We build small assembly machines and want to replace the short air cylinders that push, lift, clamp and position light parts.
We need a compact electric rod actuator that can stop anywhere along its travel.

1. Volume: 5,000 a year.
2. Stroke 30 mm at up to 200 mm/s. Push 42.7 N continuously and 128 N at peak. Motor rating 10 W.
3. Move 0.75 kg level at 0.3 g, or 0.25 kg upright at 0.2 g.
4. Return to a position within 0.02 mm either way, with at most 0.1 mm of lost motion.
5. The front bolts to our 6 mm bracket, which has a 24 mm locating hole right through and four M4 screws on a 21 mm square. The screws reach 7 mm into the actuator.
6. The rod's M4 end passes through a 6 mm plate on our linear guide and is clamped there. The guide carries the weight and side loads, and can take 0.4 N m of twist about the rod.
7. At most 32 mm wide, 45 mm high and 120 mm long with the rod in, cable outlet included. At most 250 g.
8. It runs from our separate 24 V controller: three-phase output, 1 A continuous and 3 A peak a phase, with a 5 V sensor supply and an RS-422 encoder input. One cable leaves to the rear, with one plug, and its outlet stands a 30 N pull.
9. Dry surroundings at 0 to 40 C, with metal chips falling on the rod.
10. With power off, a fitter can creep the rod by hand from the rear, with the unit in place.
11. Running into either end of travel at full speed does no damage.
12. The maker should be a motion-component firm with machining, moulding and electronic assembly in house, and suppliers for castings, extrusions, forgings, sheet metal, springs, magnets, windings, gears, seals and finishing.

## Design

**What the rod has to do**

Moving the payload is the light case. Level, 0.75 kg at 0.3 g takes 0.75 x 0.3 x 9.81 = 2.2 N; upright, 0.25 kg at 0.2 g takes 0.25 x 1.2 x 9.81 = 2.9 N. With the rotor's own inertia I estimate 9 N. The pushing force sizes the drive: 42.7 N continuous and 128 N peak. Every piece between rod tip and bracket must carry 128 N, and some carry more when the rod runs into an end.

**Fitting 30 mm of travel into 120 mm**

The plain layout puts a motor behind a turning screw. With 1 mm spare at each end, its lengths add up: 32 travel + 13 nut + 10 thrust bearings + 26.4 stator with end turns + 15.5 rear bearing and encoder = 97 mm. The rod's stud and hexagon add 16.5 mm and the cable outlet 10.5 mm. That makes 124 mm, before any front bush or seal.

Folding the motor alongside needs a second 28 mm square: 56 mm, against 32 mm of width or 45 mm of height.

So the rod draws back into the motor. A hollow rotor turns the ball nut, and the screw is the rod. The body is 28 mm square and 73.5 mm long. With the rod home, the stud ends 25 mm ahead of it and the outlet 10.5 mm behind: 109 mm.

The screw must not turn. An internal key would need length and a grooved rod, while the customer's guide already takes 0.4 N m. The rod puts 0.096 N m on it at peak thrust. At the inner end stop, which I estimate at 400 N at peak thrust, it puts 400 x 0.004 / (2 pi x 0.85) = 0.3 N m. At the outer end 310 N at rated thrust puts 0.23 N m through the thread, and the slipping washer's friction adds to it. That total must still be worked out at peak thrust; above 0.4 N m, the outer bumper must be longer and softer. Either way, nothing inside stops rotation.

**Screw and lead**

A 4 mm lead gives 200 mm/s at 50 turns a second, or 3,000 rpm. A 2 mm lead would need 6,000 rpm.

A sliding nut is simpler than a ball nut. At a friction of 0.15, though, a 4 mm screw with this lead is about 65% efficient, against an assumed 85% for balls. It would need 0.042 N m, or 1.13 A at 0.037 N m an ampere, and the controller gives 1 A. The screw is therefore a bought rolled ball screw, 4 mm across.

**Motor against thrust**

- Rated: 0.032 N m x 2 pi x 0.85 / 0.004 m = 42.7 N, at 0.87 A.
- Peak: 0.096 N m gives 128 N, at 2.6 A.
- Power: 0.032 N m x 314 rad/s = 10 W.

The magnet is 12.4 mm across and 20 mm long, so the rated shear on its surface is 0.032 / (2 pi x 0.0062² x 0.020) = 6.6 kPa, and three times that at peak. That is modest for neodymium. The stator has six slots, a 13 mm bore and 0.3 mm of air. Its eight poles are skewed 15 degrees, one cogging period. The torque constant is an estimate still to be tested.

**Carrying thrust both ways**

Two 10 x 19 x 5 mm ball bearings sit just behind the nut's body. A threaded front ring clamps their outer rings against a 1.5 mm web in the body. A lock ring clamps their inner rings to the rotor, and a picked shim sets about 40 N of preload, which removes their play. The web's shear is 128 / (pi x 19 x 1.5) = 1.4 MPa. The 6 mm rear bearing floats against a wave washer, so the rotor can grow with heat.

The front ring also forms the 24 mm locating boss, 1.5 mm high, so the locating diameter runs true with the bearing clamp.

**Joining the tip to the screw**

Screwing the tip on would mean tightening against the balls. Instead the screw's plain end sits in a reamed hole, and a 1.5 mm coiled pin crosses both. In double shear it sees 128 / (2 x 1.38 mm²) = 46 MPa from thrust, and about 145 MPa at 400 N from the end stop; the screw's torque adds about 7%. The hole's floor stays 0.5 mm clear, so that the cross holes can line up.

**Two ends that must not jam**

A ball screw driven hard into a turning face can wedge. At the inner end a urethane bumper on the screw meets the fixed front ring, and neither turns. At the outer end the nut does turn, so a polyamide washer slips between it and the second bumper. At full speed and rated thrust I estimate 260 N at the inner end and 310 N at the outer; at peak thrust the inner end may see 400 N.

The controller homes on the inner bumper and backs off 1 mm.

**Chips on a grooved rod**

A wiper needs a plain rod, and this one has ball tracks. A spiral of stainless strip covers it instead. The cover works between 10.5 and 42.5 mm long, inside its range of 8.5 to 48 mm.

**Position sensing with the shaft end left free**

A magnet on the shaft's end, read on the axis, is the simplest encoder, but it would block the fitter's access. The sensor therefore reads a ring magnet from the side. A screwdriver reaches a slot in the shaft through a plugged 4.5 mm hole; 10 degrees of turn moves the rod 0.11 mm. At 1,048 counts a turn, one count is 3.8 micrometres. Beside the shaft the field is uneven, so each unit's sensor is trimmed against a reference encoder.

**Making 5,000 a year**

- The body uses 368 m of extruded aluminium a year plus saw cuts, bored from both ends. Apart from a thread relief, its diameters therefore step down towards the web.
- Most round parts are turned, several from hexagon bar so that they come with spanner flats.
- The 200,000 stator sheets justify a progressive die.
- The insulators and cable box are injection moulded. The rear cover is die-cast.
- Screw set, bearings, magnets, spiral cover, pins, connectors and warning labels are bought.

**Cable without moving wires**

The cable enters a box on top. Its cores lie in loops and plug into the motor board through a window in the body, and into the encoder board at a slot. Lifting the box exposes both plugs. A flange on the moulded strain relief bears on the inside of the box wall.

**Assembly and service**

1. Wind, varnish and test the stator, then bond it in from the rear on its key pin.
2. Build bearings, lock ring, magnet and screw onto the rotor, and put it in from the front.
3. Press on the rear bearing while the rotor's front is backed, so that no ball takes the force. Fit the front ring, rear holder and encoder.
4. Trim the sensor, close the rear, plug in the cable, fit the box and stick a warning label on each side.
5. Fit bumper, spiral cover and tip. The cover slides back from the pin, and again for greasing.

**Check against the brief**

- Volume: processes suit 5,000 a year, and lie within the trades of the maker and its suppliers; not costed.
- Stroke: met, 30 mm in a range of 32 mm.
- Speed, thrust and 10 W: met by calculation, before drag; to be tested. At full speed and peak current I estimate 11.3 V a phase of 12.5 V available.
- Payloads: met by calculation, about 9 N, and up to 4 N for the spiral cover, of 42.7 N.
- Repeatability and lost motion: to be tested.
- Bracket: met, with threads 8 mm deep for 7 mm of screw. The clamping face is still 12 mm ahead of the body when the inner bumper touches, and the bumper has 1.2 mm to give.
- Rod end: clamping met. The 12 mm stud takes the 6 mm plate and a 3.2 mm nut. The twist on the guide at an end stop is to be worked out for the outer end, and tested.
- Size: met, 28 mm wide, 38.2 mm high and 109 mm long.
- Mass: met, about 200 g of 250 g.
- Supply: 0.87 A of 1 A and 2.6 A of 3 A, before drag. Whether the last 0.13 A covers bearing drag, iron loss and the hot magnet's weaker field isn't worked out; if not, stack and magnet must grow. The encoder uses the 5 V supply and RS-422.
- One rear cable and plug: met. The 30 N pull is to be tested.
- Chips and temperature: to be tested.
- Hand movement: met, by screwdriver through the rear hole, 4 mm a turn.
- End stops: to be tested.

The first of these points stays open; I accept the others as trade-offs:

- There is no brake, so an upright load can sink with power off. The buyer must say whether that can hurt anyone or do damage; if so, the guide needs a brake or counterweight.
- The rod is useless without the guide and should take no side load.
- The spiral cover isn't watertight, and it takes up to 4 N from a pull.
- The index pulse comes once every 4 mm, so its distance from home must be stored after mounting.

Unmounted, the body may run 35 K above the air: 40 + 35 = 75 C on a hot day, and bare aluminium burns a hand at that. So each side carries a hot-surface warning label, 20 mm long and 9 mm high, beside the stator. It lies in the profile's 0.5 mm channel, where it adds no width and is shielded from rubbing.

design.py (build123d, millimetres) builds the pieces and their assembly, and ends with product, the parts list, where each made piece names the folder of its shop programs. Its other words: bodies: what moves as one, the first standing still; joins: how the copies of a body hold; joints: a tree, each at 0 in the pose drawn; flexible: thin and springy; stops: copies that meet at the end of a range; couples: gears, screws, belts and cables; springs: their two ends; cables: drawn only; order: each copy with the way it comes from, and how far; show: about six seconds of the product at work; stands: false if it is held, hung or bolted down; mounted: what a wall, door or bench holds; part_of: the larger machine; in_place: wound, tied or threaded where it sits; yearly: how many are made in a year; spec: the ratings, loads, sizes and flows of such a product; aside: pushed off its place meanwhile; drives: what moves each axis; tools: tool points with their payload; unit: two parts of one bought reducer or screw. Part 1 of 2:

FILE: design.py
"""Short-body electric rod actuator, 28 mm square: 30 mm stroke, 4 mm ball screw, 10 W hollow-rotor servo motor.

The rotor turns the ball nut; the screw is the rod, and draws back into the rotor.
Coaxial pieces are built along their own z, which points rearward, with y up.
Sizes that end in _X are stations along the axis, from the body's front face.
"""

import math

from build123d import *


# Body: an extruded profile with a channel down each face
BODY_W, BODY_LEN, BODY_R = 28, 73.5, 3
AXIS_Z = BODY_W / 2
CHANNEL_W, CHANNEL_FLOOR_W, CHANNEL_DEPTH = 11.2, 9.8, 0.5
FLOOR_Y = BODY_W / 2 - CHANNEL_DEPTH
LABEL_X, LABEL_LEN, LABEL_W, LABEL_T = 40, 20, 9, 0.1  # hot-surface warning, in the channel on each side
MOUNT_PITCH, MOUNT_THREAD = 21, 4  # mounting face: 4 x M4 on a square, round a 24 mm locating boss
MOUNT_DEPTH, MOUNT_DRILL_DEPTH = 8, 10
MOUNT_SINK = 4.2
TAP_DRILL = {2: 1.6, 2.5: 2.05, 4: 3.3, 8: 7.25}
LEAD_IN = 0.3
GLUE_GAP, SLIP, PRESS = 0.04, 0.04, 0.005  # on the shaft's diameter
MAGNET_GAP = 0.2  # likewise; flexible epoxy with spacer beads, cured at 60 C, lets the shaft grow inside a brittle ring magnet
PIN_D, PIN_BORE = 1.5, 0.7  # ISO 8750 coiled spring pins, in drilled holes

# Front ring
BOSS_D, BOSS_H, BOSS_EDGE = 24, 1.5, 0.4
SPANNER_PCD, SPANNER_D, SPANNER_SINK, SPANNER_DEPTH, SPANNER_ANGLE = 19, 2.5, 3, 2.5, 45
MOUTH_D = 15.2
PILOT_X, PILOT_SEAT_X = 2.5, 3  # the boss runs on into the body as its pilot
RING_THREAD, RING_PITCH, RING_THREAD_X, RING_RELIEF_W = 22, 0.75, 9, 1.5
COVER_SEAT_D, COVER_SEAT_H, COVER_SEAT_X = 14.5, 1.5, 3
RING_WEB, RING_HOLE_D, NOSE_D, NOSE_BORE = 1, 5, 18.8, 16.5

# Travel
STROKE, SPARE, LEAD = 30, 1, 4
OUT = 4.5
INNER_END, OUTER_END = -OUT - SPARE, STROKE + SPARE - OUT

# Rod tip and its lock nut
TIP_X, STUD_THREAD, STUD_LEN = -29.5, 4, 12  # M4 stud for the machine's guide
TIP_COLLAR_D, TIP_COLLAR_H = 8.5, 1
HEX_AF, HEX_H, HEX_ANGLE, HEX_CORNER_D, HEX_EDGE = 12, 3.5, 6, 13.4, 0.5
SPIGOT_D, SPIGOT_LEN = 10.9, 6
TIP_PILOT, TIP_DRILL, REAM_SHORT = 6.5, 3.8, 0.6  # the screw's plain end sits in a reamed hole
TIP_DEPTH = TIP_PILOT + 0.5  # the hole's floor stays clear of the screw, so that both cross holes can line up
TIP_LEN = STUD_LEN + TIP_COLLAR_H + HEX_H + SPIGOT_LEN
TIP_PIN_Z, TIP_PIN_LEN, TIP_PIN_SINK = TIP_LEN - SPIGOT_LEN / 2, 10, 2  # the cross pin takes thrust and torque; the spiral cover lies over its ends
LOCK_NUT_X, LOCK_NUT_AF, LOCK_NUT_H, LOCK_NUT_ANGLE = -23.5, 7, 3.2, 17

# Spiral cover: a volute of spring strip
SPIRAL_X = TIP_X + TIP_LEN - SPIGOT_LEN
SPIRAL_LEN = COVER_SEAT_X - SPIRAL_X
SPIRAL_BORE, SPIRAL_TURNS, SPIRAL_STEP = 11, 6.5, 0.23
SPIRAL_RISE = [0, 0, 3.2, 5.3, 6.5, 7.2, 7.5, 7.5]  # of the strip's front edge, turn by turn
STRIP_T, STRIP_W = 0.16, SPIRAL_LEN - SPIRAL_RISE[-1]

# Ball screw set
SCREW_D, BALL_D, TRACK_TURNS = 4, 0.8, 11
SCREW_X = TIP_X + TIP_LEN - TIP_PILOT
WAIST_D, TAIL_D, TAIL_THREAD, TAIL_STUD = 3.6, 3.1, 2.5, 3.3  # the two bumpers' seats, and the stud of the stop collar
NUT_X, NUT_D, NUT_LEN, NUT_AF, NUT_FLAT_LEN = 4.5, 10, 9, 9, 1.8
NUT_THREAD, NUT_PITCH, NUT_NOSE = 8, 0.75, 4
NUT_END_X = NUT_X + NUT_LEN + NUT_NOSE

# End stops and tail guide
HOME_BUMPER_X, HOME_BUMPER_D, HOME_BUMPER_BORE = TIP_X + TIP_LEN, 9, 3.3  # it sits in the screw's waist and meets the front ring, so neither face turns
HOME_BUMPER_H, OVERRUN = COVER_SEAT_X + INNER_END - HOME_BUMPER_X, 1.2  # room in the rotor while it gives
WASHER_X, WASHER_D, WASHER_BORE, WASHER_T = NUT_END_X + OUTER_END, 6, 3.2, 0.5  # DIN 433 M3; it slips on the turning nut, so the outer stop can't wedge
BUMPER_D, BUMPER_BORE, BUMPER_H = 5.5, 2.9, 2  # slim enough to bulge in the rotor's bore as it stops the rod from full speed
COLLAR_D, COLLAR_AF, COLLAR_H, SLEEVE_D, SLEEVE_LEN = 6, 5.5, 1, 4.08, 2.3  # the sleeve is knurled, to hold the guide when warm
GUIDE_D, GUIDE_BORE, GUIDE_H = 6.3, 4, 2
COLLAR_X = WASHER_X + WASHER_T + BUMPER_H

# Bearings: bore, outside, width
THRUST_BORE, THRUST_D, THRUST_W, THRUST_RINGS = 10, 19, 5, (12.9, 13.4)  # 6800; the rings' facing diameters
THRUST_X, SHIM_D, SHIM_T = 15, 12.8, 0.1  # the shim parts the inner rings; it is picked in steps of 0.01 for a preload of about 40 N
INNER_X = THRUST_X - SHIM_T / 2
THRUST_END_X, INNER_END_X = THRUST_X + 2 * THRUST_W, INNER_X + 2 * THRUST_W + SHIM_T
REAR_BORE, REAR_D, REAR_W, REAR_RINGS, REAR_X = 6, 12, 4, (8, 8.5), 58  # MR126 on a k5 seat; the wave washer keeps it on its shoulder
WAVE_D, WAVE_BORE, WAVE_T, WAVE_H, WAVE_SPLIT = 12.4, 10, 0.15, 0.6, 20

# Motor: six slots, eight poles
STATOR_D, STATOR_BORE, STACK_X, SHEET_T, SHEETS = 24, 13, 30, 0.5, 40
STACK_LEN = SHEETS * SHEET_T
TEETH, TOOTH_W, SHOE_D, SLOT_D, SLOT_MOUTH, SLOT_R = 6, 2.8, 14.6, 21, 1.5, 0.4
KEYWAY_W, KEYWAY_Y = 1.8, 11.4  # behind the top tooth; it runs on the body's key pin, which puts the motor's socket under its window
KEY_PIN_X, KEY_PIN_Y, KEY_PIN_LEN = 48.5, KEYWAY_Y + 0.1, 4
LINER_T, OVERHANG = 0.2, 0.25  # the insulators overhang the slots and keep the liners in
INSULATOR_D, INSULATOR_BORE, INSULATOR_H, INSULATOR_T = 22.6, 13.5, 3.2, 0.8
GATE_Y = 0.4 - INSULATOR_D / 2  # a flat behind the bottom tooth keeps the gate's vestige off the body's bore
PEG_ANGLES, PEG_PLAY = (210, 330), 0.1  # pegs clock each insulator on the stack, and the phase board on the rear one
STACK_PEG_D, STACK_PEG_H, STACK_PEG_R = 1, 1.5, 10.7
BOARD_PEG_D, BOARD_PEG_H, BOARD_PEG_R = 0.7, 0.7, (INSULATOR_BORE + INSULATOR_T) / 2
COIL_IN_D, COIL_OUT_D = SHOE_D + 2 * OVERHANG, SLOT_D - 2 * OVERHANG
COIL_SIDE, COIL_END, NEEDLE_LANE = 2.8, 2.1, 1.2  # 42 turns of 0.3 wire fill 60% of a coil's side, and leave a lane for the winding needle
LINK_R, LINK_W, LINK_H = 9.5, 1, 1.2
WIRE_END_D, PHASE_TAILS, STAR_TAILS = 0.6, (128, 52, 15), (240, 270, 300)
MAGNET_D, MAGNET_BORE = 12.4, 9
POLES = 8
SKEW = 360 // math.lcm(TEETH, POLES)  # the poles wind by one cogging period over the magnet's length, which cancels the cogging

# Phase board and its plug
PHASE_X, PHASE_D, PHASE_BORE, PHASE_T, TAIL_HOLE = STACK_X + STACK_LEN + INSULATOR_H, 23.6, 10, 0.8, 0.9
MOTOR_WAYS, MOTOR_PIN_PITCH = 3, 1.5
MOTOR_SOCKET, MOTOR_SOCKET_Y, MOTOR_GRIP = (6.5, 4.4, 3.3), 11.3, 4  # wide, deep, high; the height of its mouth; how far the plug stands out
SOCKET_WALL, SOCKET_BACK, PLUG_EAR = 0.5, 1.2, 0.8

# Rear bearing holder
HOLDER_D, LIP_T, LIP_BORE = 24.6, 1, 9.6
CONE_LEN = 0.5  # the body's cone leads the stator into its seat; the holder's nose then stops on it
HOLDER_SEAT, WAVE_GROOVE_D, WAVE_GROOVE_W = REAR_W + WAVE_H, 12.6, 1  # the wave washer springs into the groove and stays there
HOLDER_H = HOLDER_SEAT + LIP_T
LAND_W, LAND_H, LAND_OFFSET, LAND_PITCH = 4.5, 3.7, 8.5, 6
BOARD_SCREWS = [(LAND_OFFSET, LAND_PITCH / 2), (-LAND_OFFSET, -LAND_PITCH / 2)]
COVER_SCREWS = [(-x, y) for x, y in BOARD_SCREWS]
HOLDER_SCREW_PITCH, HOLDER_SCREW_X = 4.5, REAR_X + HOLDER_H / 2
SMALL_THREAD, SMALL_CLEAR, SMALL_TAP_DEPTH, SMALL_DRILL_DEPTH = 2, 2.4, 4.7, 5.4

# Encoder
HUB_X, HUB_BORE, HUB_FLANGE_D, HUB_FLANGE_H = 62.9, 4, 8, 0.8
ENCODER_RING_D, ENCODER_RING_BORE, ENCODER_RING_H, SENSOR_R = 9, 6, 3, 6.5
FIELD_RADIAL, FIELD_ACROSS = 93, 45  # mT at the MA732 angle sensor; its side-shaft trim is set on each unit to make this ellipse round
BOARD_X, BOARD_D, BOARD_BORE, BOARD_T, BOARD_HOLE, BOARD_NOTCH = REAR_X + HOLDER_H + LAND_H, 23.4, 5, 1.6, 2.2, 4.8
TAB_W, TAB_Y, TAB_R = 11.5, 13.9, 0.5  # the board's tab lifts the socket through the body's wall, so that the plug stands free in the cable box
SIGNAL_WAYS, SIGNAL_PIN_PITCH = 8, 1
SIGNAL_SOCKET, SIGNAL_SOCKET_Y, SIGNAL_GRIP = (10, 4.25, 2.9), TAB_Y - 0.55, 2  # JST SH, side entry

# Rotor shaft and lock ring
CUP_X, CUP_D, CUP_AF, SHAFT_END_X = 6.5, 12.8, 12, 69.5
CUP_TAP_DEPTH, CUP_DRILL_DEPTH = NUT_NOSE + 1.2, NUT_NOSE + 2.4
SHAFT_BORE, SHAFT_DRILL = 6.5, 6.3
SHAFT_FLOOR_X = COLLAR_X + COLLAR_H + SLEEVE_LEN - INNER_END + OVERRUN
LOCK_PITCH, LOCK_RELIEF_D, LOCK_RELIEF_W, LOCK_RELIEF_X = 0.5, 9.2, 1, 24.6
LOCK_RING_AF, LOCK_RING_H = 12, 3
HAND_SLOT_W, HAND_SLOT_DEPTH, CENTRE_D = 1, 1.2, 1.6

# Bores and windows of the body
WEB_BORE, WEB_T, END_TURN_BORE = 17, 1.5, 23
BODY_RELIEF_D, BODY_RELIEF_X = 22.4, 11
WINDOW_LEN, WINDOW_W, WINDOW_R, WINDOW_DEPTH = 5.4, 8, 2, 3.5  # for the motor's plug
TAB_SLOT_X, TAB_SLOT_W = REAR_X + HOLDER_H, TAB_W + 0.5  # open to the rear, where the encoder board slides in
MOTOR_PLUG_X, SIGNAL_PLUG_X = PHASE_X + PHASE_T + MOTOR_SOCKET[2] / 2, BOARD_X - SIGNAL_SOCKET[2] / 2

# Rear cover and access plug
COVER_D, COVER_T, COVER_DRAFT, POST_D, POST_ROOT_R = HOLDER_D - 0.3, 2, 3, 3.9, 0.8
COVER_H, COVER_SINK = BODY_LEN - BOARD_X, 4.5
TONGUE_W, TONGUE_T, TONGUE_LEN = TAB_SLOT_W - 0.3, 3.2, COVER_H - BOARD_T - 0.4  # it shuts the body's slot under the strain relief
ACCESS_D, ACCESS_RECESS_D, ACCESS_RECESS_H = 4.5, 7.4, 0.5
PRY_W, PRY_LEN, PRY_DEPTH, PRY_Y = 3, 4.5, 1, -5  # a blade gets under the plug's head here

# Cable box
BOX_X, BOX_LEN, BOX_W, BOX_H, BOX_R, BOX_EDGE, BOX_DRAFT, CROWN_R = 58.5, 28, 22.5, 10.2, 0.8, 0.3, 2, 65
BOX_SCREW_PITCH, BOX_BORE_D, BOX_SEAT_H = (21.5, 16), 4.4, 7.7
BOX_WALL, BOX_BOSS_D, BOX_CORE_D, BOX_SEAT_T = 1.2, 5.6, 3.7, 1.5
BOX_TAP_DEPTH, BOX_DRILL_DEPTH = 2.9, 3.5  # blind, short of the body's bores
DRAFT, ROOT_R = 1, 0.4  # of mouldings

# Strain relief and pigtail
CABLE_D, CABLE_H = 6.2, 5  # above the body's top
RELIEF_X, RELIEF_LEN, RELIEF_D, RELIEF_END_D, RELIEF_EDGE = BOX_X + BOX_LEN / 2, 11.5, 9.4, 8.8, 0.7
RIBS, RIB_PITCH, RIB_GAP, RIB_DEPTH = 4, 2.1, 0.7, 0.5
NECK_D, NECK_SQUEEZE, NECK_LEN, FLANGE_W, FLANGE_T = 8, 0.3, 1.55, 9.6, 1.6
CONNECTOR, CONNECTOR_AT = (18, 14, 8), (160, 0)  # at the end of 300 mm of pigtail

BASE = (Align.CENTER, Align.CENTER, Align.MIN)
TOP = (Align.CENTER, Align.CENTER, Align.MAX)


def contour(*corners):
    """Corners (diameter, z) of a turned outline; a third number chamfers that corner."""
    points = []
    for k, (d, z, *edge) in enumerate(corners):
        if not any(edge):
            points.append((d, z))
            continue
        for other in (corners[k - 1], corners[(k + 1) % len(corners)]):
            way = Vector((other[0] - d) / 2, other[1] - z).normalized() * edge[0]
            points.append((d + 2 * way.X, z + way.Y))
    return points


def half_section(points):
    """The sketch that a contour encloses, to revolve about z."""
    with BuildSketch(Plane.XZ) as sketch:
        with BuildLine():
            Polyline(*[(d / 2, z) for d, z in points], close=True)
        make_face()
    return sketch.sketch


def ring_section(outside, bore, z0, z1, edge=0, bore_edge=0):
    return half_section(contour((outside, z0, edge), (outside, z1, edge), (bore, z1, bore_edge), (bore, z0, bore_edge)))


def hexagon(across_flats):
    with BuildSketch() as sketch:
        RegularPolygon(across_flats / 2, 6, major_radius=False)
    return sketch.sketch


def drill_point(d):
    return d / 2 / math.tan(math.radians(59))


def blind_hole(d, depth, tap=None, tap_depth=0, sink=None):
    """A drilled hole with its point, tapped or not; its mouth is at z = 0 and it runs to -z."""
    mouth = tap or d
    points = [(0, 0)] + ([(sink, 0), (mouth, (mouth - sink) / 2)] if sink else [(mouth, 0)])
    points += [(tap, -tap_depth), (d, -tap_depth)] if tap else []
    return Solid.revolve(half_section(points + [(d, -depth), (0, -depth - drill_point(d))]).face(), 360, Axis.Z)


def polar(r, angle):
    return r * math.cos(math.radians(angle)), r * math.sin(math.radians(angle))


def row(count, pitch):
    return [(k - (count - 1) / 2) * pitch for k in range(count)]


# Turned contours. The body's run from its front face, the others' from the piece's own front.
BODY_FRONT_BORE = contour(
    (BODY_W, 0), (BOSS_D, 0, BOSS_EDGE), (BOSS_D, PILOT_SEAT_X), (RING_THREAD, PILOT_SEAT_X), (RING_THREAD, BODY_RELIEF_X),
    (THRUST_D, BODY_RELIEF_X, 0.5), (THRUST_D, THRUST_END_X), (WEB_BORE, THRUST_END_X))[1:]
BODY_REAR_BORE = contour(
    (BODY_W, BODY_LEN), (HOLDER_D, BODY_LEN, LEAD_IN), (HOLDER_D, REAR_X + CONE_LEN), (STATOR_D, REAR_X), (STATOR_D, STACK_X),
    (END_TURN_BORE, STACK_X), (END_TURN_BORE, THRUST_END_X + WEB_T), (WEB_BORE, THRUST_END_X + WEB_T))[1:]

RING_LEN, RING_SEAT = BOSS_H + THRUST_X, BOSS_H + COVER_SEAT_X
RING_RELIEF_D, RING_RELIEF_Z = RING_THREAD - 1.2, BOSS_H + PILOT_X
RING_OUTSIDE = contour(
    (MOUTH_D, 0), (BOSS_D - SLIP, 0, BOSS_EDGE), (BOSS_D - SLIP, RING_RELIEF_Z, LEAD_IN), (RING_THREAD, RING_RELIEF_Z),
    (RING_THREAD, BOSS_H + RING_THREAD_X, 0.5), (NOSE_D, BOSS_H + RING_THREAD_X), (NOSE_D, RING_LEN, LEAD_IN), (NOSE_BORE, RING_LEN))
RING_POCKET = contour(
    (BOSS_D, 0), (MOUTH_D, 0, 0.2), (MOUTH_D, RING_SEAT - COVER_SEAT_H), (COVER_SEAT_D, RING_SEAT - COVER_SEAT_H + 0.5), (COVER_SEAT_D, RING_SEAT), (RING_HOLE_D, RING_SEAT))[1:]
RING_BACK = [(NOSE_BORE, RING_LEN), (NOSE_BORE, RING_SEAT + RING_WEB), (RING_HOLE_D, RING_SEAT + RING_WEB)]

HEX_Z = STUD_LEN + TIP_COLLAR_H
TIP_FRONT = contour(
    (0, 0), (STUD_THREAD, 0, 0.5), (STUD_THREAD, STUD_LEN), (TIP_COLLAR_D, STUD_LEN, LEAD_IN), (TIP_COLLAR_D, HEX_Z), (HEX_CORNER_D, HEX_Z, HEX_EDGE), (HEX_CORNER_D, HEX_Z + HEX_H / 2))
TIP_BACK = contour(
    (0, TIP_LEN), (SPIGOT_D, TIP_LEN, 0.5), (SPIGOT_D, HEX_Z + HEX_H), (HEX_CORNER_D, HEX_Z + HEX_H, HEX_EDGE), (HEX_CORNER_D, HEX_Z + HEX_H / 2))
TIP_FLOOR = TIP_LEN - TIP_DEPTH
TIP_POCKET = contour(
    (SPIGOT_D, TIP_LEN), (SCREW_D, TIP_LEN, LEAD_IN), (SCREW_D, TIP_FLOOR + REAM_SHORT), (TIP_DRILL, TIP_FLOOR + REAM_SHORT), (TIP_DRILL, TIP_FLOOR), (0, TIP_FLOOR))[1:]

SHAFT_LEN, CUP_DEPTH = SHAFT_END_X - CUP_X, NUT_X + NUT_LEN - CUP_X
SHAFT_OUTSIDE = [(d, x - CUP_X) for d, x in contour(
    (0, SHAFT_END_X), (HUB_BORE - GLUE_GAP, SHAFT_END_X, LEAD_IN), (HUB_BORE - GLUE_GAP, HUB_X), (REAR_BORE + PRESS, HUB_X, LEAD_IN), (REAR_BORE + PRESS, REAR_X),
    (MAGNET_BORE - MAGNET_GAP, REAR_X, 0.5), (MAGNET_BORE - MAGNET_GAP, STACK_X), (THRUST_BORE, STACK_X, LEAD_IN), (THRUST_BORE, INNER_X), (CUP_D, INNER_X), (CUP_D, CUP_X))]
SHAFT_CUP = contour((CUP_D, 0), (NUT_D, 0, LEAD_IN), (NUT_D, CUP_DEPTH), (NUT_THREAD, CUP_DEPTH))[1:]

COLLAR_LEN = COLLAR_H + SLEEVE_LEN
COLLAR_OUTSIDE = contour((0, COLLAR_LEN), (SLEEVE_D, COLLAR_LEN, LEAD_IN), (SLEEVE_D, COLLAR_H), (COLLAR_D, COLLAR_H), (COLLAR_D, 0))
HUB_LEN = HUB_FLANGE_H + ENCODER_RING_H
HUB_OUTSIDE = contour(
    (0, HUB_LEN), (ENCODER_RING_BORE - MAGNET_GAP, HUB_LEN, LEAD_IN), (ENCODER_RING_BORE - MAGNET_GAP, HUB_FLANGE_H), (HUB_FLANGE_D, HUB_FLANGE_H), (HUB_FLANGE_D, 0))
HOLDER_LEN = HOLDER_H + LAND_H
HOLDER_OUTSIDE = [(0, 0), (STATOR_D, 0), (HOLDER_D - SLIP, CONE_LEN * (1 - SLIP / (HOLDER_D - STATOR_D))), (HOLDER_D - SLIP, HOLDER_LEN)]
HOLDER_INSIDE = contour((HOLDER_D, 0), (REAR_D, 0, LEAD_IN), (REAR_D, HOLDER_SEAT), (LIP_BORE, HOLDER_SEAT), (LIP_BORE, HOLDER_LEN))[1:]
HOLDER_SCREW_Y = math.sqrt((HOLDER_D / 2) ** 2 - (HOLDER_SCREW_PITCH / 2) ** 2)
BOX_SCREWS = [(x, y) for x in row(2, BOX_SCREW_PITCH[0]) for y in row(2, BOX_SCREW_PITCH[1])]


def channel_section(play=0):
    """The channel in a face that lies at y = 0 and looks up."""
    top, floor, depth = CHANNEL_W / 2 - play, CHANNEL_FLOOR_W / 2 - play, CHANNEL_DEPTH - play
    return [(top, 0), (-top, 0), (-floor, -depth), (floor, -depth)]


def make_body():
    with BuildPart() as body:
        with BuildSketch():
            RectangleRounded(BODY_W, BODY_W, BODY_R)
            with PolarLocations(0, 4), Locations((0, BODY_W / 2)):
                Polygon(*channel_section(), align=None, mode=Mode.SUBTRACT)
        extrude(amount=BODY_LEN)
        revolve(half_section([(0, 0), *BODY_FRONT_BORE, *BODY_REAR_BORE[::-1], (0, BODY_LEN)]), Axis.Z, mode=Mode.SUBTRACT)
        revolve(ring_section(BODY_RELIEF_D, THRUST_D, BODY_RELIEF_X - RING_RELIEF_W, BODY_RELIEF_X), Axis.Z, mode=Mode.SUBTRACT)
        with Locations(Rot(180, 0, 0)), GridLocations(MOUNT_PITCH, MOUNT_PITCH, 2, 2):
            add(blind_hole(TAP_DRILL[MOUNT_THREAD], MOUNT_DRILL_DEPTH, MOUNT_THREAD, MOUNT_DEPTH, MOUNT_SINK), mode=Mode.SUBTRACT)
        # Under the cable box: the ways to both sockets, and holes for the key pin, the holder's screws and the box's
        top = Plane.XZ.offset(-BODY_W / 2)
        with BuildSketch(top):
            with Locations((0, MOTOR_PLUG_X)):
                RectangleRounded(WINDOW_W, WINDOW_LEN, WINDOW_R)
            with Locations((0, TAB_SLOT_X)):
                RectangleRounded(TAB_SLOT_W, BODY_LEN - TAB_SLOT_X + WINDOW_R, WINDOW_R, align=(Align.CENTER, Align.MIN))
            with Locations((0, KEY_PIN_X)):
                Circle(PIN_D / 2)
            with Locations((0, HOLDER_SCREW_X)), GridLocations(HOLDER_SCREW_PITCH, 0, 2, 1):
                Circle(SMALL_CLEAR / 2)
        extrude(amount=WINDOW_DEPTH, mode=Mode.SUBTRACT)
        with Locations(*[Pos(y, BODY_W / 2, BOX_X + x) * Rot(-90, 0, 0) for x, y in BOX_SCREWS]):
            add(blind_hole(TAP_DRILL[SMALL_THREAD], BOX_DRILL_DEPTH, SMALL_THREAD, BOX_TAP_DEPTH), mode=Mode.SUBTRACT)
    return body.part


def make_front_ring():
    """Screws into the body and clamps the thrust bearings' outer rings; its boss locates the actuator, and its web is the home stop."""
    with BuildPart() as ring:
        revolve(half_section(RING_OUTSIDE[1:] + RING_BACK[1:] + RING_POCKET[::-1]), Axis.Z)
        revolve(ring_section(BOSS_D, RING_RELIEF_D, RING_RELIEF_Z, RING_RELIEF_Z + RING_RELIEF_W), Axis.Z, mode=Mode.SUBTRACT)
        with Locations(Rot(180, 0, 0)), PolarLocations(SPANNER_PCD / 2, 2):
            add(blind_hole(SPANNER_D, SPANNER_DEPTH, sink=SPANNER_SINK), mode=Mode.SUBTRACT)
    return ring.part


def make_rod_tip():
    with BuildPart() as tip:
        extrude(hexagon(HEX_AF), amount=TIP_LEN)
        revolve(half_section(TIP_FRONT[:-1] + TIP_BACK[-2::-1]), Axis.Z, mode=Mode.INTERSECT)
        revolve(half_section(TIP_POCKET + [(0, TIP_LEN)]), Axis.Z, mode=Mode.SUBTRACT)
        with Locations(Pos(0, SPIGOT_D / 2, TIP_PIN_Z) * Rot(-90, 0, 0)):
            CounterSinkHole(PIN_D / 2, TIP_PIN_SINK / 2, SPIGOT_D, counter_sink_angle=90)
    return tip.part


def make_rotor_shaft():
    """Carries the ball nut in its front cup, whose flats take a key, and houses the screw; the rear slot moves the rod by hand."""
    pilot, floor = TAP_DRILL[NUT_THREAD], SHAFT_FLOOR_X - CUP_X
    bore = [(NUT_THREAD, CUP_DEPTH + CUP_TAP_DEPTH), (pilot, CUP_DEPTH + CUP_TAP_DEPTH), (pilot, CUP_DEPTH + CUP_DRILL_DEPTH),
            (SHAFT_BORE, CUP_DEPTH + CUP_DRILL_DEPTH + drill_point(pilot - SHAFT_BORE)), (SHAFT_BORE, floor - REAM_SHORT),
            (SHAFT_DRILL, floor - REAM_SHORT), (SHAFT_DRILL, floor), (0, floor)]
    with BuildPart() as shaft:
        extrude(hexagon(CUP_AF), amount=SHAFT_LEN)
        revolve(half_section(SHAFT_OUTSIDE + SHAFT_CUP + bore), Axis.Z, mode=Mode.INTERSECT)
        revolve(ring_section(CUP_D, LOCK_RELIEF_D, LOCK_RELIEF_X - CUP_X, LOCK_RELIEF_X - CUP_X + LOCK_RELIEF_W), Axis.Z, mode=Mode.SUBTRACT)
        with Locations((0, 0, SHAFT_LEN)):
            Cone(0, CENTRE_D / 2, CENTRE_D / 2 / math.tan(math.radians(30)), align=TOP, mode=Mode.SUBTRACT)
            Box(CUP_D, HAND_SLOT_W, HAND_SLOT_DEPTH, align=TOP, mode=Mode.SUBTRACT)
    return shaft.part


def make_lock_ring():
    with BuildPart() as ring:
        extrude(hexagon(LOCK_RING_AF), amount=LOCK_RING_H)
        revolve(ring_section(CUP_D, THRUST_BORE, 0, LOCK_RING_H), Axis.Z, mode=Mode.INTERSECT)
    return ring.part


def make_stop_collar():
    with BuildPart() as collar:
        extrude(hexagon(COLLAR_AF), amount=COLLAR_LEN)
        revolve(half_section(COLLAR_OUTSIDE + [(0, 0)]), Axis.Z, mode=Mode.INTERSECT)
        Hole(TAIL_THREAD / 2)
    return collar.part


def make_tail_guide():
    with BuildPart() as guide:
        revolve(ring_section(GUIDE_D, GUIDE_BORE, 0, GUIDE_H, LEAD_IN), Axis.Z)
    return guide.part


def make_bumper():
    with BuildPart() as bumper:
        Cylinder(BUMPER_D / 2, BUMPER_H, align=BASE)
        Hole(BUMPER_BORE / 2)
    return bumper.part


def make_home_bumper():
    with BuildPart() as bumper:
        Cylinder(HOME_BUMPER_D / 2, HOME_BUMPER_H, align=BASE)
        Hole(HOME_BUMPER_BORE / 2)
    return bumper.part


def make_encoder_hub():
    """Brass, so that the steel shaft doesn't short the ring's field."""
    with BuildPart() as hub:
        revolve(half_section(HUB_OUTSIDE + [(0, 0)]), Axis.Z)
        Hole(HUB_BORE / 2)
    return hub.part


def make_rear_holder():
    with BuildPart() as holder:
        revolve(half_section(HOLDER_OUTSIDE[1:] + HOLDER_INSIDE[::-1]), Axis.Z)
        revolve(ring_section(WAVE_GROOVE_D, LIP_BORE, HOLDER_SEAT - WAVE_GROOVE_W, HOLDER_SEAT), Axis.Z, mode=Mode.SUBTRACT)
        with BuildSketch(Plane.XY.offset(HOLDER_H)):
            Circle(BODY_W / 2)
            with GridLocations(2 * LAND_OFFSET, 0, 2, 1):
                SlotCenterToCenter(LAND_PITCH, LAND_W, rotation=90, mode=Mode.SUBTRACT)
        extrude(amount=LAND_H, mode=Mode.SUBTRACT)
        tapped = blind_hole(TAP_DRILL[SMALL_THREAD], SMALL_DRILL_DEPTH, SMALL_THREAD, SMALL_TAP_DEPTH)
        with Locations(*[(x, y, HOLDER_LEN) for x, y in BOARD_SCREWS + COVER_SCREWS]):
            add(tapped, mode=Mode.SUBTRACT)
        with Locations(*[Pos(x, HOLDER_D / 2, HOLDER_SCREW_X - REAR_X) * Rot(-90, 0, 0) for x in row(2, HOLDER_SCREW_PITCH)]):
            add(tapped, mode=Mode.SUBTRACT)
    return holder.part


def slot_room(inset):
    """One slot, centred on +x, with its walls moved in by inset."""
    with BuildSketch() as room:
        Circle(SLOT_D / 2 - inset)
        Circle(SHOE_D / 2 + inset, mode=Mode.SUBTRACT)
        apex = (TOOTH_W / 2 + inset) / math.sin(math.pi / TEETH)
        with Locations((apex, 0)):
            Polygon((0, 0), polar(SLOT_D, -180 / TEETH), polar(SLOT_D, 180 / TEETH), align=None, mode=Mode.INTERSECT)
        fillet(room.vertices(), SLOT_R - inset)
    return room.sketch


def slot_section(inset=0):
    """The slot with its mouth, which opens to the bore."""
    with BuildSketch() as slot:
        add(slot_room(inset))
        with Locations((STATOR_BORE / 2, 0)):
            Rectangle(SHOE_D - STATOR_BORE + 0.8, SLOT_MOUTH)
    return slot.sketch


def make_lamination():
    with BuildPart() as sheet:
        with BuildSketch():
            Circle((STATOR_D - GLUE_GAP) / 2)
            Circle(STATOR_BORE / 2, mode=Mode.SUBTRACT)
            with PolarLocations(0, TEETH):
                add(slot_section(), mode=Mode.SUBTRACT)
            with Locations((0, KEYWAY_Y)):
                RectangleRounded(KEYWAY_W, KEYWAY_W, SHEET_T / 2, align=(Align.CENTER, Align.MIN), mode=Mode.SUBTRACT)
            with Locations(*[polar(STACK_PEG_R, a) for a in PEG_ANGLES]):
                Circle((STACK_PEG_D + PEG_PLAY) / 2, mode=Mode.SUBTRACT)
        extrude(amount=SHEET_T)
    return sheet.part


def make_slot_liner():
    """Polyester film, creased to the slot; it lies between the wire and the sheets' edges for the stack's whole length."""
    with BuildPart() as liner:
        with BuildSketch():
            add(slot_room(0))
            add(slot_section(LINER_T), mode=Mode.SUBTRACT)
        extrude(amount=STACK_LEN)
    return liner.part


def make_insulator():
    """Covers one end of the stack and holds the end turns between rim and lips."""
    with BuildPart() as insulator:
        revolve(ring_section(INSULATOR_D, INSULATOR_BORE, 0, INSULATOR_H), Axis.Z)
        revolve(ring_section(COIL_OUT_D, COIL_IN_D, INSULATOR_T, INSULATOR_H), Axis.Z, mode=Mode.SUBTRACT)
        with BuildSketch():
            with PolarLocations(0, TEETH):
                add(slot_section(OVERHANG))
            with Locations((0, GATE_Y)):
                Rectangle(INSULATOR_D, INSULATOR_T, align=(Align.CENTER, Align.MAX))
        extrude(amount=INSULATOR_H, mode=Mode.SUBTRACT)
        with Locations(*[polar(STACK_PEG_R, a) for a in PEG_ANGLES]):
            add(peg(STACK_PEG_D, -STACK_PEG_H))
        with Locations(*[(*polar(BOARD_PEG_R, a), INSULATOR_H) for a in PEG_ANGLES]):
            add(peg(BOARD_PEG_D, BOARD_PEG_H))
    return insulator.part


def peg(d, z):
    """It stands on z = 0, and its tip at z has a lead-in."""
    return Solid.revolve(half_section(contour((0, 0), (d, 0), (d, z, 0.2), (0, z))).face(), 360, Axis.Z)


def make_winding():
    """Six needle-wound coils of 42 turns, opposite ones in series; links and leads lie round both ends, and six wire ends stand at the rear."""
    window = (TOOTH_W + 2 * OVERHANG, STACK_LEN + 2 * INSULATOR_T)
    reach = INSULATOR_T + COIL_END
    with BuildPart() as coil:
        with BuildSketch(Plane.XZ), Locations((0, STACK_LEN / 2)):
            RectangleRounded(window[0] + 2 * COIL_SIDE, window[1] + 2 * COIL_END, COIL_END)
            Rectangle(*window, mode=Mode.SUBTRACT)
        extrude(amount=STATOR_D / 2)
        revolve(ring_section(COIL_OUT_D - 0.1, COIL_IN_D + 0.1, -INSULATOR_H, STACK_LEN + INSULATOR_H), Axis.Z, mode=Mode.INTERSECT)
        with Locations((0, 0, STACK_LEN / 2)), PolarLocations(STATOR_D / 2, TEETH):
            Box(STATOR_D, NEEDLE_LANE, 2 * STACK_LEN, mode=Mode.SUBTRACT)
    with BuildPart() as winding:
        with PolarLocations(0, TEETH):
            add(coil.part)
        for z in (0.1 - reach, STACK_LEN + reach - 0.1 - LINK_H):
            revolve(ring_section(2 * LINK_R + LINK_W, 2 * LINK_R - LINK_W, z, z + LINK_H), Axis.Z)
        with Locations(*[(*polar(LINK_R, a), STACK_LEN + reach - LINK_H) for a in PHASE_TAILS + STAR_TAILS]):
            Cylinder(WIRE_END_D / 2, INSULATOR_H - reach + LINK_H + PHASE_T + 0.6, align=BASE)
    return winding.part


def make_phase_board():
    """Its socket is surface-mounted, so its underside lies flat on the insulator."""
    with BuildPart() as board:
        with BuildSketch():
            Circle(PHASE_D / 2)
            Circle(PHASE_BORE / 2, mode=Mode.SUBTRACT)
            with Locations(*[polar(LINK_R, a) for a in PHASE_TAILS + STAR_TAILS]):
                Circle(TAIL_HOLE / 2, mode=Mode.SUBTRACT)
            with Locations(*[polar(BOARD_PEG_R, a) for a in PEG_ANGLES]):
                Circle((BOARD_PEG_D + PEG_PLAY) / 2, mode=Mode.SUBTRACT)
        extrude(amount=PHASE_T)
    return board.part


def encoder_outline():
    """A ring with a tab for the socket, notched where the rear cover's posts pass."""
    with BuildSketch() as outline:
        Circle(BOARD_D / 2)
        Rectangle(TAB_W, TAB_Y, align=(Align.CENTER, Align.MIN))
        fillet([corner for corner in outline.vertices() if corner.Y > BOARD_BORE], TAB_R)
        for x, y in COVER_SCREWS:
            SlotCenterPoint((1.5 * x, 1.5 * y), (x, y), BOARD_NOTCH, mode=Mode.SUBTRACT)
        Circle(BOARD_BORE / 2, mode=Mode.SUBTRACT)
    return outline.sketch


def make_encoder_board():
    with BuildPart() as board:
        extrude(encoder_outline(), amount=BOARD_T)
        with Locations(*BOARD_SCREWS):
            Hole(BOARD_HOLE / 2)
    return board.part


def access_recess():
    """The seat of the plug's head in the rear cover, and the notch beside it."""
    with BuildPart() as recess:
        Cylinder(ACCESS_RECESS_D / 2, ACCESS_RECESS_H, align=TOP)
        with BuildSketch(), Locations((0, PRY_Y)):
            RectangleRounded(PRY_W, PRY_LEN, POST_ROOT_R)
        extrude(amount=-PRY_DEPTH)
    return recess.part


def make_rear_cover():
    """Its outer face is at z = 0; its posts reach forward to the holder's lands."""
    with BuildPart() as cover:
        with BuildSketch():
            Circle(COVER_D / 2)
        extrude(amount=-COVER_T, taper=COVER_DRAFT)
        with Locations(*[(x, y, -COVER_T) for x, y in COVER_SCREWS]):
            Cone(POST_D / 2, POST_D / 2 + (COVER_H - COVER_T) * math.tan(math.radians(COVER_DRAFT)), COVER_H - COVER_T, align=TOP)
        fillet([edge for edge in cover.edges().group_by(Axis.Z)[-3] if edge.length < math.pi * (POST_D + 1)], POST_ROOT_R)
        with BuildSketch(), Locations((0, FLOOR_Y)):
            Rectangle(TONGUE_W, TONGUE_T, align=(Align.CENTER, Align.MAX))
        extrude(amount=-TONGUE_LEN, taper=COVER_DRAFT)
        with Locations(*COVER_SCREWS):
            CounterSinkHole(SMALL_CLEAR / 2, COVER_SINK / 2, counter_sink_angle=90)
        Hole(ACCESS_D / 2)
        add(access_recess(), mode=Mode.SUBTRACT)
    return cover.part


def crown(drop):
    """What lies under the box's curved roof, lowered by drop."""
    return Solid.make_cylinder(CROWN_R - drop, 2 * BOX_LEN, Plane((-BOX_LEN, 0, BOX_H - CROWN_R), x_dir=(0, 0, -1), z_dir=(1, 0, 0)))


def box_room():
    """The hollow of the cable box, with the notch for the strain relief and the screw holes."""
    with BuildPart() as room:
        with BuildSketch():
            RectangleRounded(BOX_LEN - 2 * BOX_WALL, BOX_W - 2 * BOX_WALL, BOX_R)
        extrude(amount=BOX_H, taper=BOX_DRAFT)
        add(crown(BOX_WALL), mode=Mode.INTERSECT)
        fillet(room.faces().sort_by(Axis.Z)[-1].edges(), ROOT_R)
        with BuildSketch() as bosses:
            with Locations(*[(x + math.copysign(BOX_BOSS_D / 2, x), y + math.copysign(BOX_BOSS_D / 2, y)) for x, y in BOX_SCREWS]):
                RectangleRounded(2 * BOX_BOSS_D, 2 * BOX_BOSS_D, BOX_BOSS_D / 2)
        for boss in bosses.faces():
            extrude(boss, amount=BOX_H, taper=-DRAFT, mode=Mode.SUBTRACT)
        extrude(arch(NECK_D - NECK_SQUEEZE, CABLE_H, 0, Plane.YZ.offset(BOX_LEN / 2 - 2 * BOX_WALL)), amount=3 * BOX_WALL, dir=(1, 0, 0))
        with Locations(*BOX_SCREWS):
            Cone(BOX_CORE_D / 2, BOX_CORE_D / 2 - 0.1, BOX_SEAT_H - BOX_SEAT_T, align=BASE)
            Cylinder(SMALL_CLEAR / 2, BOX_SEAT_H, align=BASE)
    return room.part


def arch(width, centre, foot, plane):
    """A half circle about that height, on drafted legs down to foot."""
    splay = (centre - foot) * math.tan(math.radians(DRAFT))
    with BuildSketch(plane) as sketch:
        with BuildLine():
            ThreePointArc((width / 2, centre), (0, centre + width / 2), (-width / 2, centre))
            Polyline((-width / 2, centre), (-width / 2 - splay, foot), (width / 2 + splay, foot), (width / 2, centre))
        make_face()
    return sketch.sketch


def make_cable_box():
    """Stands on z = 0, with x along the actuator."""
    with BuildPart() as box:
        with BuildSketch():
            RectangleRounded(BOX_LEN, BOX_W, BOX_R)
        extrude(amount=BOX_H + 1, taper=BOX_DRAFT)
        add(crown(0), mode=Mode.INTERSECT)
        fillet(box.faces().sort_by(Axis.Z)[-1].edges(), BOX_EDGE)
        add(box_room(), mode=Mode.SUBTRACT)
        with BuildSketch(Plane.YZ.offset(-BOX_LEN / 2)):  # the tongue that shuts the body's channel
            Polygon(*channel_section(play=0.15), align=None)
        extrude(amount=BOX_WALL)
        foot = (TONGUE_W - NECK_D) / 2 - 0.1  # two feet shut the body's slot beside the strain relief
        with Locations(((BOX_LEN - BOX_WALL) / 2, 0)), GridLocations(0, TONGUE_W - foot, 1, 2):
            Box(BOX_WALL, foot, CHANNEL_DEPTH - 0.1, align=TOP)
        with Locations(*[(x, y, BOX_SEAT_H) for x, y in BOX_SCREWS]):
            Cone(BOX_BORE_D / 2 - 0.05, BOX_BORE_D / 2, BOX_H - BOX_SEAT_H, align=BASE, mode=Mode.SUBTRACT)
    return box.part


def make_strain_relief():
    """Moulded onto the cable's jacket. Its ribbed sleeve starts at z = 0; the box's wall squeezes the neck, and the flange behind it takes a pull."""
    foot = -CABLE_H - CHANNEL_DEPTH
    with BuildPart() as relief:
        revolve(half_section(contour((0, 0), (RELIEF_D, 0), (RELIEF_END_D, RELIEF_LEN, RELIEF_EDGE), (0, RELIEF_LEN))), Axis.Z)
        for k in range(1, RIBS + 1):
            root = RELIEF_D - (RELIEF_D - RELIEF_END_D) * k * RIB_PITCH / RELIEF_LEN - 2 * RIB_DEPTH
            revolve(ring_section(RELIEF_D + 1, root, k * RIB_PITCH - RIB_GAP, k * RIB_PITCH), Axis.Z, mode=Mode.SUBTRACT)
        extrude(arch(NECK_D, 0, foot, Plane.XY), amount=NECK_LEN, dir=(0, 0, -1))
        with BuildSketch(Plane.XY.offset(-NECK_LEN)), Locations((0, foot)):
            RectangleRounded(FLANGE_W, NECK_D / 2 - foot - 0.1, 1, align=(Align.CENTER, Align.MIN))
        extrude(amount=-FLANGE_T)
        Hole(CABLE_D / 2)
    return relief.part


# Bought parts

def strip_section(turn):
    """The spiral cover's strip, that many turns from its inner end."""
    k = min(int(turn), len(SPIRAL_RISE) - 2)
    rise = SPIRAL_RISE[k] + (SPIRAL_RISE[k + 1] - SPIRAL_RISE[k]) * (turn - k)
    centre = Pos((SPIRAL_BORE + STRIP_T) / 2 + SPIRAL_STEP * turn, 0, rise + STRIP_W / 2)
    return Face.make_rect(STRIP_T, STRIP_W, Plane(Rot(0, 0, 180 + 360 * turn) * centre * Rot(90, 0, 0)))


def make_spiral_cover():
    """Its first and last turns lie flat on their seats; the others slide over each other as the rod moves."""
    quarters = [Solid.make_loft([strip_section(quarter / 4 + k / 24).outer_wire() for k in range(7)]) for quarter in range(int(4 * SPIRAL_TURNS))]
    with BuildPart() as cover:
        add(quarters)
    return cover.part


def make_ball_screw():
    """From its front end at z = 0: the pilot with its cross hole, the waist, two ball tracks, the tail and its threaded stud."""
    waist_end, shoulder, length = TIP_PILOT + HOME_BUMPER_H, WASHER_X - SCREW_X, COLLAR_X - SCREW_X
    path = Edge.make_helix(LEAD, LEAD, SCREW_D / 2 + 0.1)
    track = Solid.sweep(Face(Wire.make_circle(BALL_D / 2 + 0.05, Plane(path @ 0, z_dir=path % 0))), path, is_frenet=True)
    with BuildPart() as screw:
        revolve(half_section(contour(
            (0, 0), (SCREW_D - SLIP, 0, REAM_SHORT + 0.1), (SCREW_D - SLIP, TIP_PILOT - 0.3), (WAIST_D, TIP_PILOT), (WAIST_D, waist_end), (SCREW_D, waist_end + 0.2),
            (SCREW_D, shoulder), (TAIL_D, shoulder), (TAIL_D, length), (TAIL_THREAD, length), (TAIL_THREAD, length + TAIL_STUD, LEAD_IN), (0, length + TAIL_STUD))), Axis.Z)
        with Locations((0, 0, TIP_X + TIP_PIN_Z - SCREW_X)):
            Cylinder(PIN_D / 2, 2 * SCREW_D, rotation=(90, 0, 0), mode=Mode.SUBTRACT)
        for k in range(TRACK_TURNS):
            with Locations(*[Pos(0, 0, waist_end + BALL_D + k * LEAD) * Rot(0, 0, a) for a in (90, 270)]):
                add(track, mode=Mode.SUBTRACT)
    return screw.part


def make_ball_nut():
    with BuildPart() as nut:
        revolve(half_section(contour(
            (SCREW_D + 0.1, 0), (NUT_D - SLIP, 0, 0.2), (NUT_D - SLIP, NUT_LEN, LEAD_IN), (NUT_THREAD, NUT_LEN),
            (NUT_THREAD, NUT_LEN + NUT_NOSE, 0.4), (SCREW_D + 0.1, NUT_LEN + NUT_NOSE))), Axis.Z)
        with GridLocations(0, NUT_AF + 2, 1, 2):
            Box(NUT_D, 2, NUT_FLAT_LEN, align=BASE, mode=Mode.SUBTRACT)
        with Locations((0, 0, NUT_LEN * 0.6)), PolarLocations(NUT_D / 2, 2):  # the ball returns lie under these
            Cylinder(1.5, 1, rotation=(0, 90, 0), mode=Mode.SUBTRACT)
    return nut.part


def make_ring(outside, bore, height, edge=0, bore_edge=0):
    """A bearing ring, shim, washer, spring pin or ring magnet."""
    with BuildPart() as ring:
        revolve(ring_section(outside, bore, 0, height, edge, bore_edge), Axis.Z)
    return ring.part


def make_wave_washer():
    swing = (WAVE_H + 0.1 - WAVE_T) / 2
    with BuildPart() as washer:
        for start in range(0, 360, 120):
            first, last = max(start, WAVE_SPLIT // 2), min(start + 120, 360 - WAVE_SPLIT // 2)
            loft([Face.make_rect((WAVE_D - WAVE_BORE) / 2, WAVE_T, Plane(
                Rot(0, 0, a) * Pos((WAVE_D + WAVE_BORE) / 4, 0, WAVE_T / 2 + swing * (1 - math.cos(math.radians(3 * a)))) * Rot(90, 0, 0))) for a in range(first, last + 1, 10)])
    return washer.part


def make_lock_nut():
    """ISO 4032 M4."""
    with BuildPart() as nut:
        extrude(hexagon(LOCK_NUT_AF), amount=LOCK_NUT_H)
        corner = LOCK_NUT_AF * 1.2
        revolve(half_section([(STUD_THREAD, 0), (LOCK_NUT_AF, 0), (corner, 0.4), (corner, LOCK_NUT_H - 0.4), (LOCK_NUT_AF, LOCK_NUT_H), (STUD_THREAD, LOCK_NUT_H)]), Axis.Z, mode=Mode.INTERSECT)
    return nut.part


def make_pan_screw(length):
    """ISO 7045 M2, cross recess."""
    with BuildPart() as screw:
        revolve(half_section([(0, -length), (1.5, -length), (2, 0.25 - length), (2, 0), (4, 0), (4, 0.7), (3.4, 1.25), (2.4, 1.6), (0, 1.6)]), Axis.Z)
        with BuildSketch(Plane.XY.offset(1.6)):
            Rectangle(2.1, 0.55)
            Rectangle(0.55, 2.1)
        extrude(amount=-1, mode=Mode.SUBTRACT)
    return screw.part


def make_countersunk_screw(length):
    """ISO 10642 M2."""
    with BuildPart() as screw:
        revolve(half_section([(0, -length), (1.6, -length), (2, 0.2 - length), (2, -1.24), (4.48, 0), (0, 0)]), Axis.Z)
        with BuildSketch():
            RegularPolygon(0.65, 6, major_radius=False)
        extrude(amount=-0.85, mode=Mode.SUBTRACT)
    return screw.part


def plug_section(size):
    """A plug's nose, with the rib that keys it."""
    width, _, height = size
    with BuildSketch(Plane.XZ) as section:
        with Locations((0, height / 2)):
            Rectangle(width - 2 * SOCKET_WALL, height - 2 * SOCKET_WALL)
        with Locations((width / 4, height - SOCKET_WALL)):
            Rectangle(0.8, SOCKET_WALL)
    return section.sketch


def make_socket(size):
    """Side entry, surface mount: it stands on z = 0, its mouth at y = 0 looks to +y."""
    with BuildPart() as socket:
        Box(*size, align=(Align.CENTER, Align.MAX, Align.MIN))
        extrude(plug_section(size), amount=size[1] - SOCKET_BACK, dir=(0, -1, 0), mode=Mode.SUBTRACT)
    return socket.part


def make_plug(size, grip):
    """Fingers pull it by its two ears."""
    width, depth, height = size
    with BuildPart() as plug:
        extrude(plug_section(size), amount=depth - SOCKET_BACK, dir=(0, -1, 0))
        with Locations((0, 0, height / 2)):
            Box(width - 2 * SOCKET_WALL, grip, height - 0.1, align=(Align.CENTER, Align.MIN, Align.CENTER))
        with Locations((0, grip, height / 2)):
            Box(width - 2 * SOCKET_WALL + 2 * PLUG_EAR, PLUG_EAR, height - 0.1, align=(Align.CENTER, Align.MAX, Align.CENTER))
    return plug.part


def make_access_plug():
    with BuildPart() as plug:
        revolve(half_section([(0, 0), (ACCESS_RECESS_D - 0.4, 0), (ACCESS_RECESS_D - 0.4, -ACCESS_RECESS_H), (ACCESS_D + 0.1, -ACCESS_RECESS_H),
                              (ACCESS_D + 0.1, -COVER_T), (ACCESS_D + 0.7, -COVER_T), (ACCESS_D - 0.5, -COVER_T - 1), (0, -COVER_T - 1)]), Axis.Z)
    return plug.part


def make_warning_label():
    """It lies on z = 0, with x along the actuator."""
    with BuildPart() as label:
        with BuildSketch():
            RectangleRounded(LABEL_LEN, LABEL_W, 1)
        extrude(amount=LABEL_T)
    return label.part


def make_connector():
    """The pigtail's plug: it lies on z = 0, the cable enters at x = 0 and the contacts look to -x."""
    length, width, height = CONNECTOR
    with BuildPart() as connector:
        Box(length, width, height, align=(Align.MAX, Align.CENTER, Align.MIN))
        fillet(connector.edges().filter_by(Axis.X), 1)
        with Locations((-length / 2, 0, height)):  # latch
            Box(length / 2, width / 3, 1.5, align=BASE)
        with BuildSketch(Plane.YZ.offset(-length)), Locations((0, height / 2)), GridLocations(2, 2.6, 6, 2):
            Rectangle(1.2, 1.2)
        extrude(amount=5, mode=Mode.SUBTRACT)
    return connector.part


def on_axis(x, angle=0):
    return Plane.YZ.location * Pos(0, AXIS_Z, x) * Rot(0, 0, angle)

if __name__ == "__main__":
    lamination, liner, insulator = make_lamination(), make_slot_liner(), make_insulator()
    thrust_inner = make_ring(THRUST_RINGS[0], THRUST_BORE, THRUST_W, bore_edge=0.3)
    thrust_outer = make_ring(THRUST_D, THRUST_RINGS[1], THRUST_W, edge=0.3)
    long_screw, short_screw, cover_screw = make_pan_screw(10), make_pan_screw(5), make_countersunk_screw(10)
    warning_label = make_warning_label()
    motor_place = on_axis(PHASE_X + PHASE_T) * Pos(0, MOTOR_SOCKET_Y)
    signal_place = on_axis(BOARD_X) * Pos(0, SIGNAL_SOCKET_Y) * Rot(0, 180, 0)

    assembly = Compound(children=[
        on_axis(0) * make_body(),  # Body-1
        on_axis(-BOSS_H, SPANNER_ANGLE) * make_front_ring(),  # Front ring-1
        on_axis(SPIRAL_X) * make_spiral_cover(),  # Spiral cover-1
        on_axis(TIP_X, HEX_ANGLE) * make_rod_tip(),  # Rod tip-1
        on_axis(LOCK_NUT_X, LOCK_NUT_ANGLE) * make_lock_nut(),  # Lock nut-1
        on_axis(TIP_X + TIP_PIN_Z, HEX_ANGLE) * Pos(0, TIP_PIN_LEN / 2) * Rot(90, 0, 0) * make_ring(PIN_D, PIN_BORE, TIP_PIN_LEN, 0.2),  # Tip pin-1
        on_axis(SCREW_X, HEX_ANGLE) * make_ball_screw(),  # Ball screw-1
        on_axis(HOME_BUMPER_X) * make_home_bumper(),  # Home bumper-1
        on_axis(NUT_X) * make_ball_nut(),  # Ball nut-1
        on_axis(COLLAR_X) * make_stop_collar(),  # Stop collar-1
        on_axis(COLLAR_X + COLLAR_H) * make_tail_guide(),  # Tail guide-1
        on_axis(WASHER_X) * make_ring(WASHER_D, WASHER_BORE, WASHER_T),  # Thrust washer-1
        on_axis(COLLAR_X - BUMPER_H) * make_bumper(),  # Bumper-1
        on_axis(CUP_X) * make_rotor_shaft(),  # Rotor shaft-1
        *[on_axis(x) * thrust_inner for x in (INNER_X, INNER_END_X - THRUST_W)],  # Thrust bearing inner
        *[on_axis(x) * thrust_outer for x in (THRUST_X, THRUST_END_X - THRUST_W)],  # Thrust bearing outer
        on_axis(INNER_X + THRUST_W) * make_ring(SHIM_D, THRUST_BORE + SLIP, SHIM_T),  # Shim-1
        on_axis(INNER_END_X) * make_lock_ring(),  # Lock ring-1
        on_axis(STACK_X) * make_ring(MAGNET_D, MAGNET_BORE, STACK_LEN, 0.2),  # Rotor magnet-1
        *[on_axis(STACK_X + k * SHEET_T) * lamination for k in range(SHEETS)],  # Lamination
        Pos(KEY_PIN_X, 0, AXIS_Z + KEY_PIN_Y) * make_ring(PIN_D, PIN_BORE, KEY_PIN_LEN, 0.2),  # Key pin-1
        *[on_axis(STACK_X, k * 360 / TEETH) * liner for k in range(TEETH)],  # Slot liner
        on_axis(STACK_X) * Rot(0, 180, 0) * insulator,  # Insulator-1
        on_axis(STACK_X + STACK_LEN) * insulator,  # Insulator-2
        on_axis(STACK_X) * make_winding(),  # Winding-1
        on_axis(PHASE_X) * make_phase_board(),  # Phase board-1
        motor_place * make_socket(MOTOR_SOCKET),  # Motor socket-1
        motor_place * make_plug(MOTOR_SOCKET, MOTOR_GRIP),  # Motor plug-1
        on_axis(REAR_X) * make_ring(REAR_RINGS[0], REAR_BORE, REAR_W, bore_edge=0.2),  # Rear bearing inner-1
        on_axis(REAR_X) * make_ring(REAR_D, REAR_RINGS[1], REAR_W, edge=0.2),  # Rear bearing outer-1
        on_axis(REAR_X + REAR_W) * make_wave_washer(),  # Wave washer-1
        on_axis(REAR_X) * make_rear_holder(),  # Rear holder-1
        *[Pos(HOLDER_SCREW_X, y, AXIS_Z + FLOOR_Y) * short_screw for y in row(2, HOLDER_SCREW_PITCH)],  # Holder screw
        on_axis(HUB_X) * make_encoder_hub(),  # Encoder hub-1
        on_axis(HUB_X + HUB_FLANGE_H) * make_ring(ENCODER_RING_D, ENCODER_RING_BORE, ENCODER_RING_H, bore_edge=0.2),  # Encoder ring-1
        on_axis(BOARD_X) * make_encoder_board(),  # Encoder board-1
        signal_place * make_socket(SIGNAL_SOCKET),  # Encoder socket-1
        signal_place * make_plug(SIGNAL_SOCKET, SIGNAL_GRIP),  # Encoder plug-1
        *[on_axis(BOARD_X + BOARD_T) * Pos(x, y) * short_screw for x, y in BOARD_SCREWS],  # Board screw
        on_axis(BODY_LEN) * make_rear_cover(),  # Rear cover-1
        *[on_axis(BODY_LEN) * Pos(x, y) * cover_screw for x, y in COVER_SCREWS],  # Cover screw
        on_axis(BODY_LEN) * make_access_plug(),  # Access plug-1
        Pos(BOX_X, 0, BODY_W) * make_cable_box(),  # Cable box-1
        *[Pos(BOX_X + x, y, BODY_W + BOX_SEAT_H) * long_screw for x, y in BOX_SCREWS],  # Box screw
        on_axis(RELIEF_X) * Pos(0, AXIS_Z + CABLE_H) * make_strain_relief(),  # Strain relief-1
        Pos(*CONNECTOR_AT) * make_connector(),  # Cable connector-1
        *[Pos(LABEL_X, side * FLOOR_Y, AXIS_Z) * Rot(-90 * side, 0, 0) * warning_label for side in (1, -1)],  # Warning label
    ])


def thread(d, pitch, z0, z1, male=False, at=(0, 0)):
    return {"male": male, "d": d, "pitch": pitch, "from": [*at, z0], "to": [*at, z1]}


def point(x, y=0, z=AXIS_Z):
    return [x, y, z]


def put(way, travel, *copies):
    return {"put": list(copies), "from": way, "travel": travel}


def numbered(name, count):
    return [f"{name}-{k + 1}" for k in range(count)]


def motor_core(y):
    """From the jacket forward under the roof, round a slanted loop, and down into its plug: 32 mm long."""
    bend, aside, back, high = 3.1, 1.15 * y - 4.7, y + 0.3, CABLE_Z + 2.9 + y / 4
    turn, low = MOTOR_PLUG_X - bend, MOTOR_PLUG_Z + bend
    return [["housing", at, way] for at, way in (
        (point(JACKET_X, 0.7 * y, CABLE_Z + 1.4), FRONT), (point(turn, aside, high), FRONT),
        (point(turn - bend, (aside + back) / 2, (high + low) / 2), [0, back - aside, low - high]),
        (point(turn, back, low), REAR), (point(MOTOR_PLUG_X, y, MOTOR_PLUG_Z), DOWN))]


def signal_core(y):
    """From the jacket out to one side, round an upright loop, and back to its plug: 35 mm long."""
    bend, aside, turn, middle = 2, math.copysign(2.8, y) + 0.9 * y, 54, CABLE_Z - 0.6
    return [["housing", at, way] for at, way in (
        (point(JACKET_X, 0.62 * y, CABLE_Z), FRONT), (point(turn, aside, middle + bend), FRONT), (point(turn - bend, aside, middle), DOWN),
        (point(turn, aside, middle - bend), REAR), (point(SIGNAL_PLUG_X - bend, y, SIGNAL_PLUG_Z + bend), REAR), (point(SIGNAL_PLUG_X, y, SIGNAL_PLUG_Z), DOWN))]


FRONT, REAR, ABOVE, DOWN = [-1, 0, 0], [1, 0, 0], [0, 0, 1], [0, 0, -1]
STACK, LINERS = numbered("Lamination", SHEETS), numbered("Slot liner", TEETH)
BALL_SCREW = "rolled ball screw set 4 x 4 C10, sleeve nut with M8x0.75 nose, machined ends"
REAR_BEARING = "ball bearing MR126ZZ 6 x 12 x 4"
MOTOR_CONNECTOR = "wire-to-board connector, 3 ways, 1.5 mm pitch, surface mount, keyed, 3 A"
SIGNAL_CONNECTOR = "wire-to-board connector JST SH, 8 ways, 1 mm pitch, keyed, 1 A"
CABLE_Z, JACKET_X = BODY_W + CABLE_H, RELIEF_X - NECK_LEN - FLANGE_T
MOTOR_PLUG_Z, SIGNAL_PLUG_Z = AXIS_Z + MOTOR_SOCKET_Y + MOTOR_GRIP, AXIS_Z + SIGNAL_SOCKET_Y + SIGNAL_GRIP

product = {
    "name": "Compact electric rod actuator",
    "yearly": 5000,
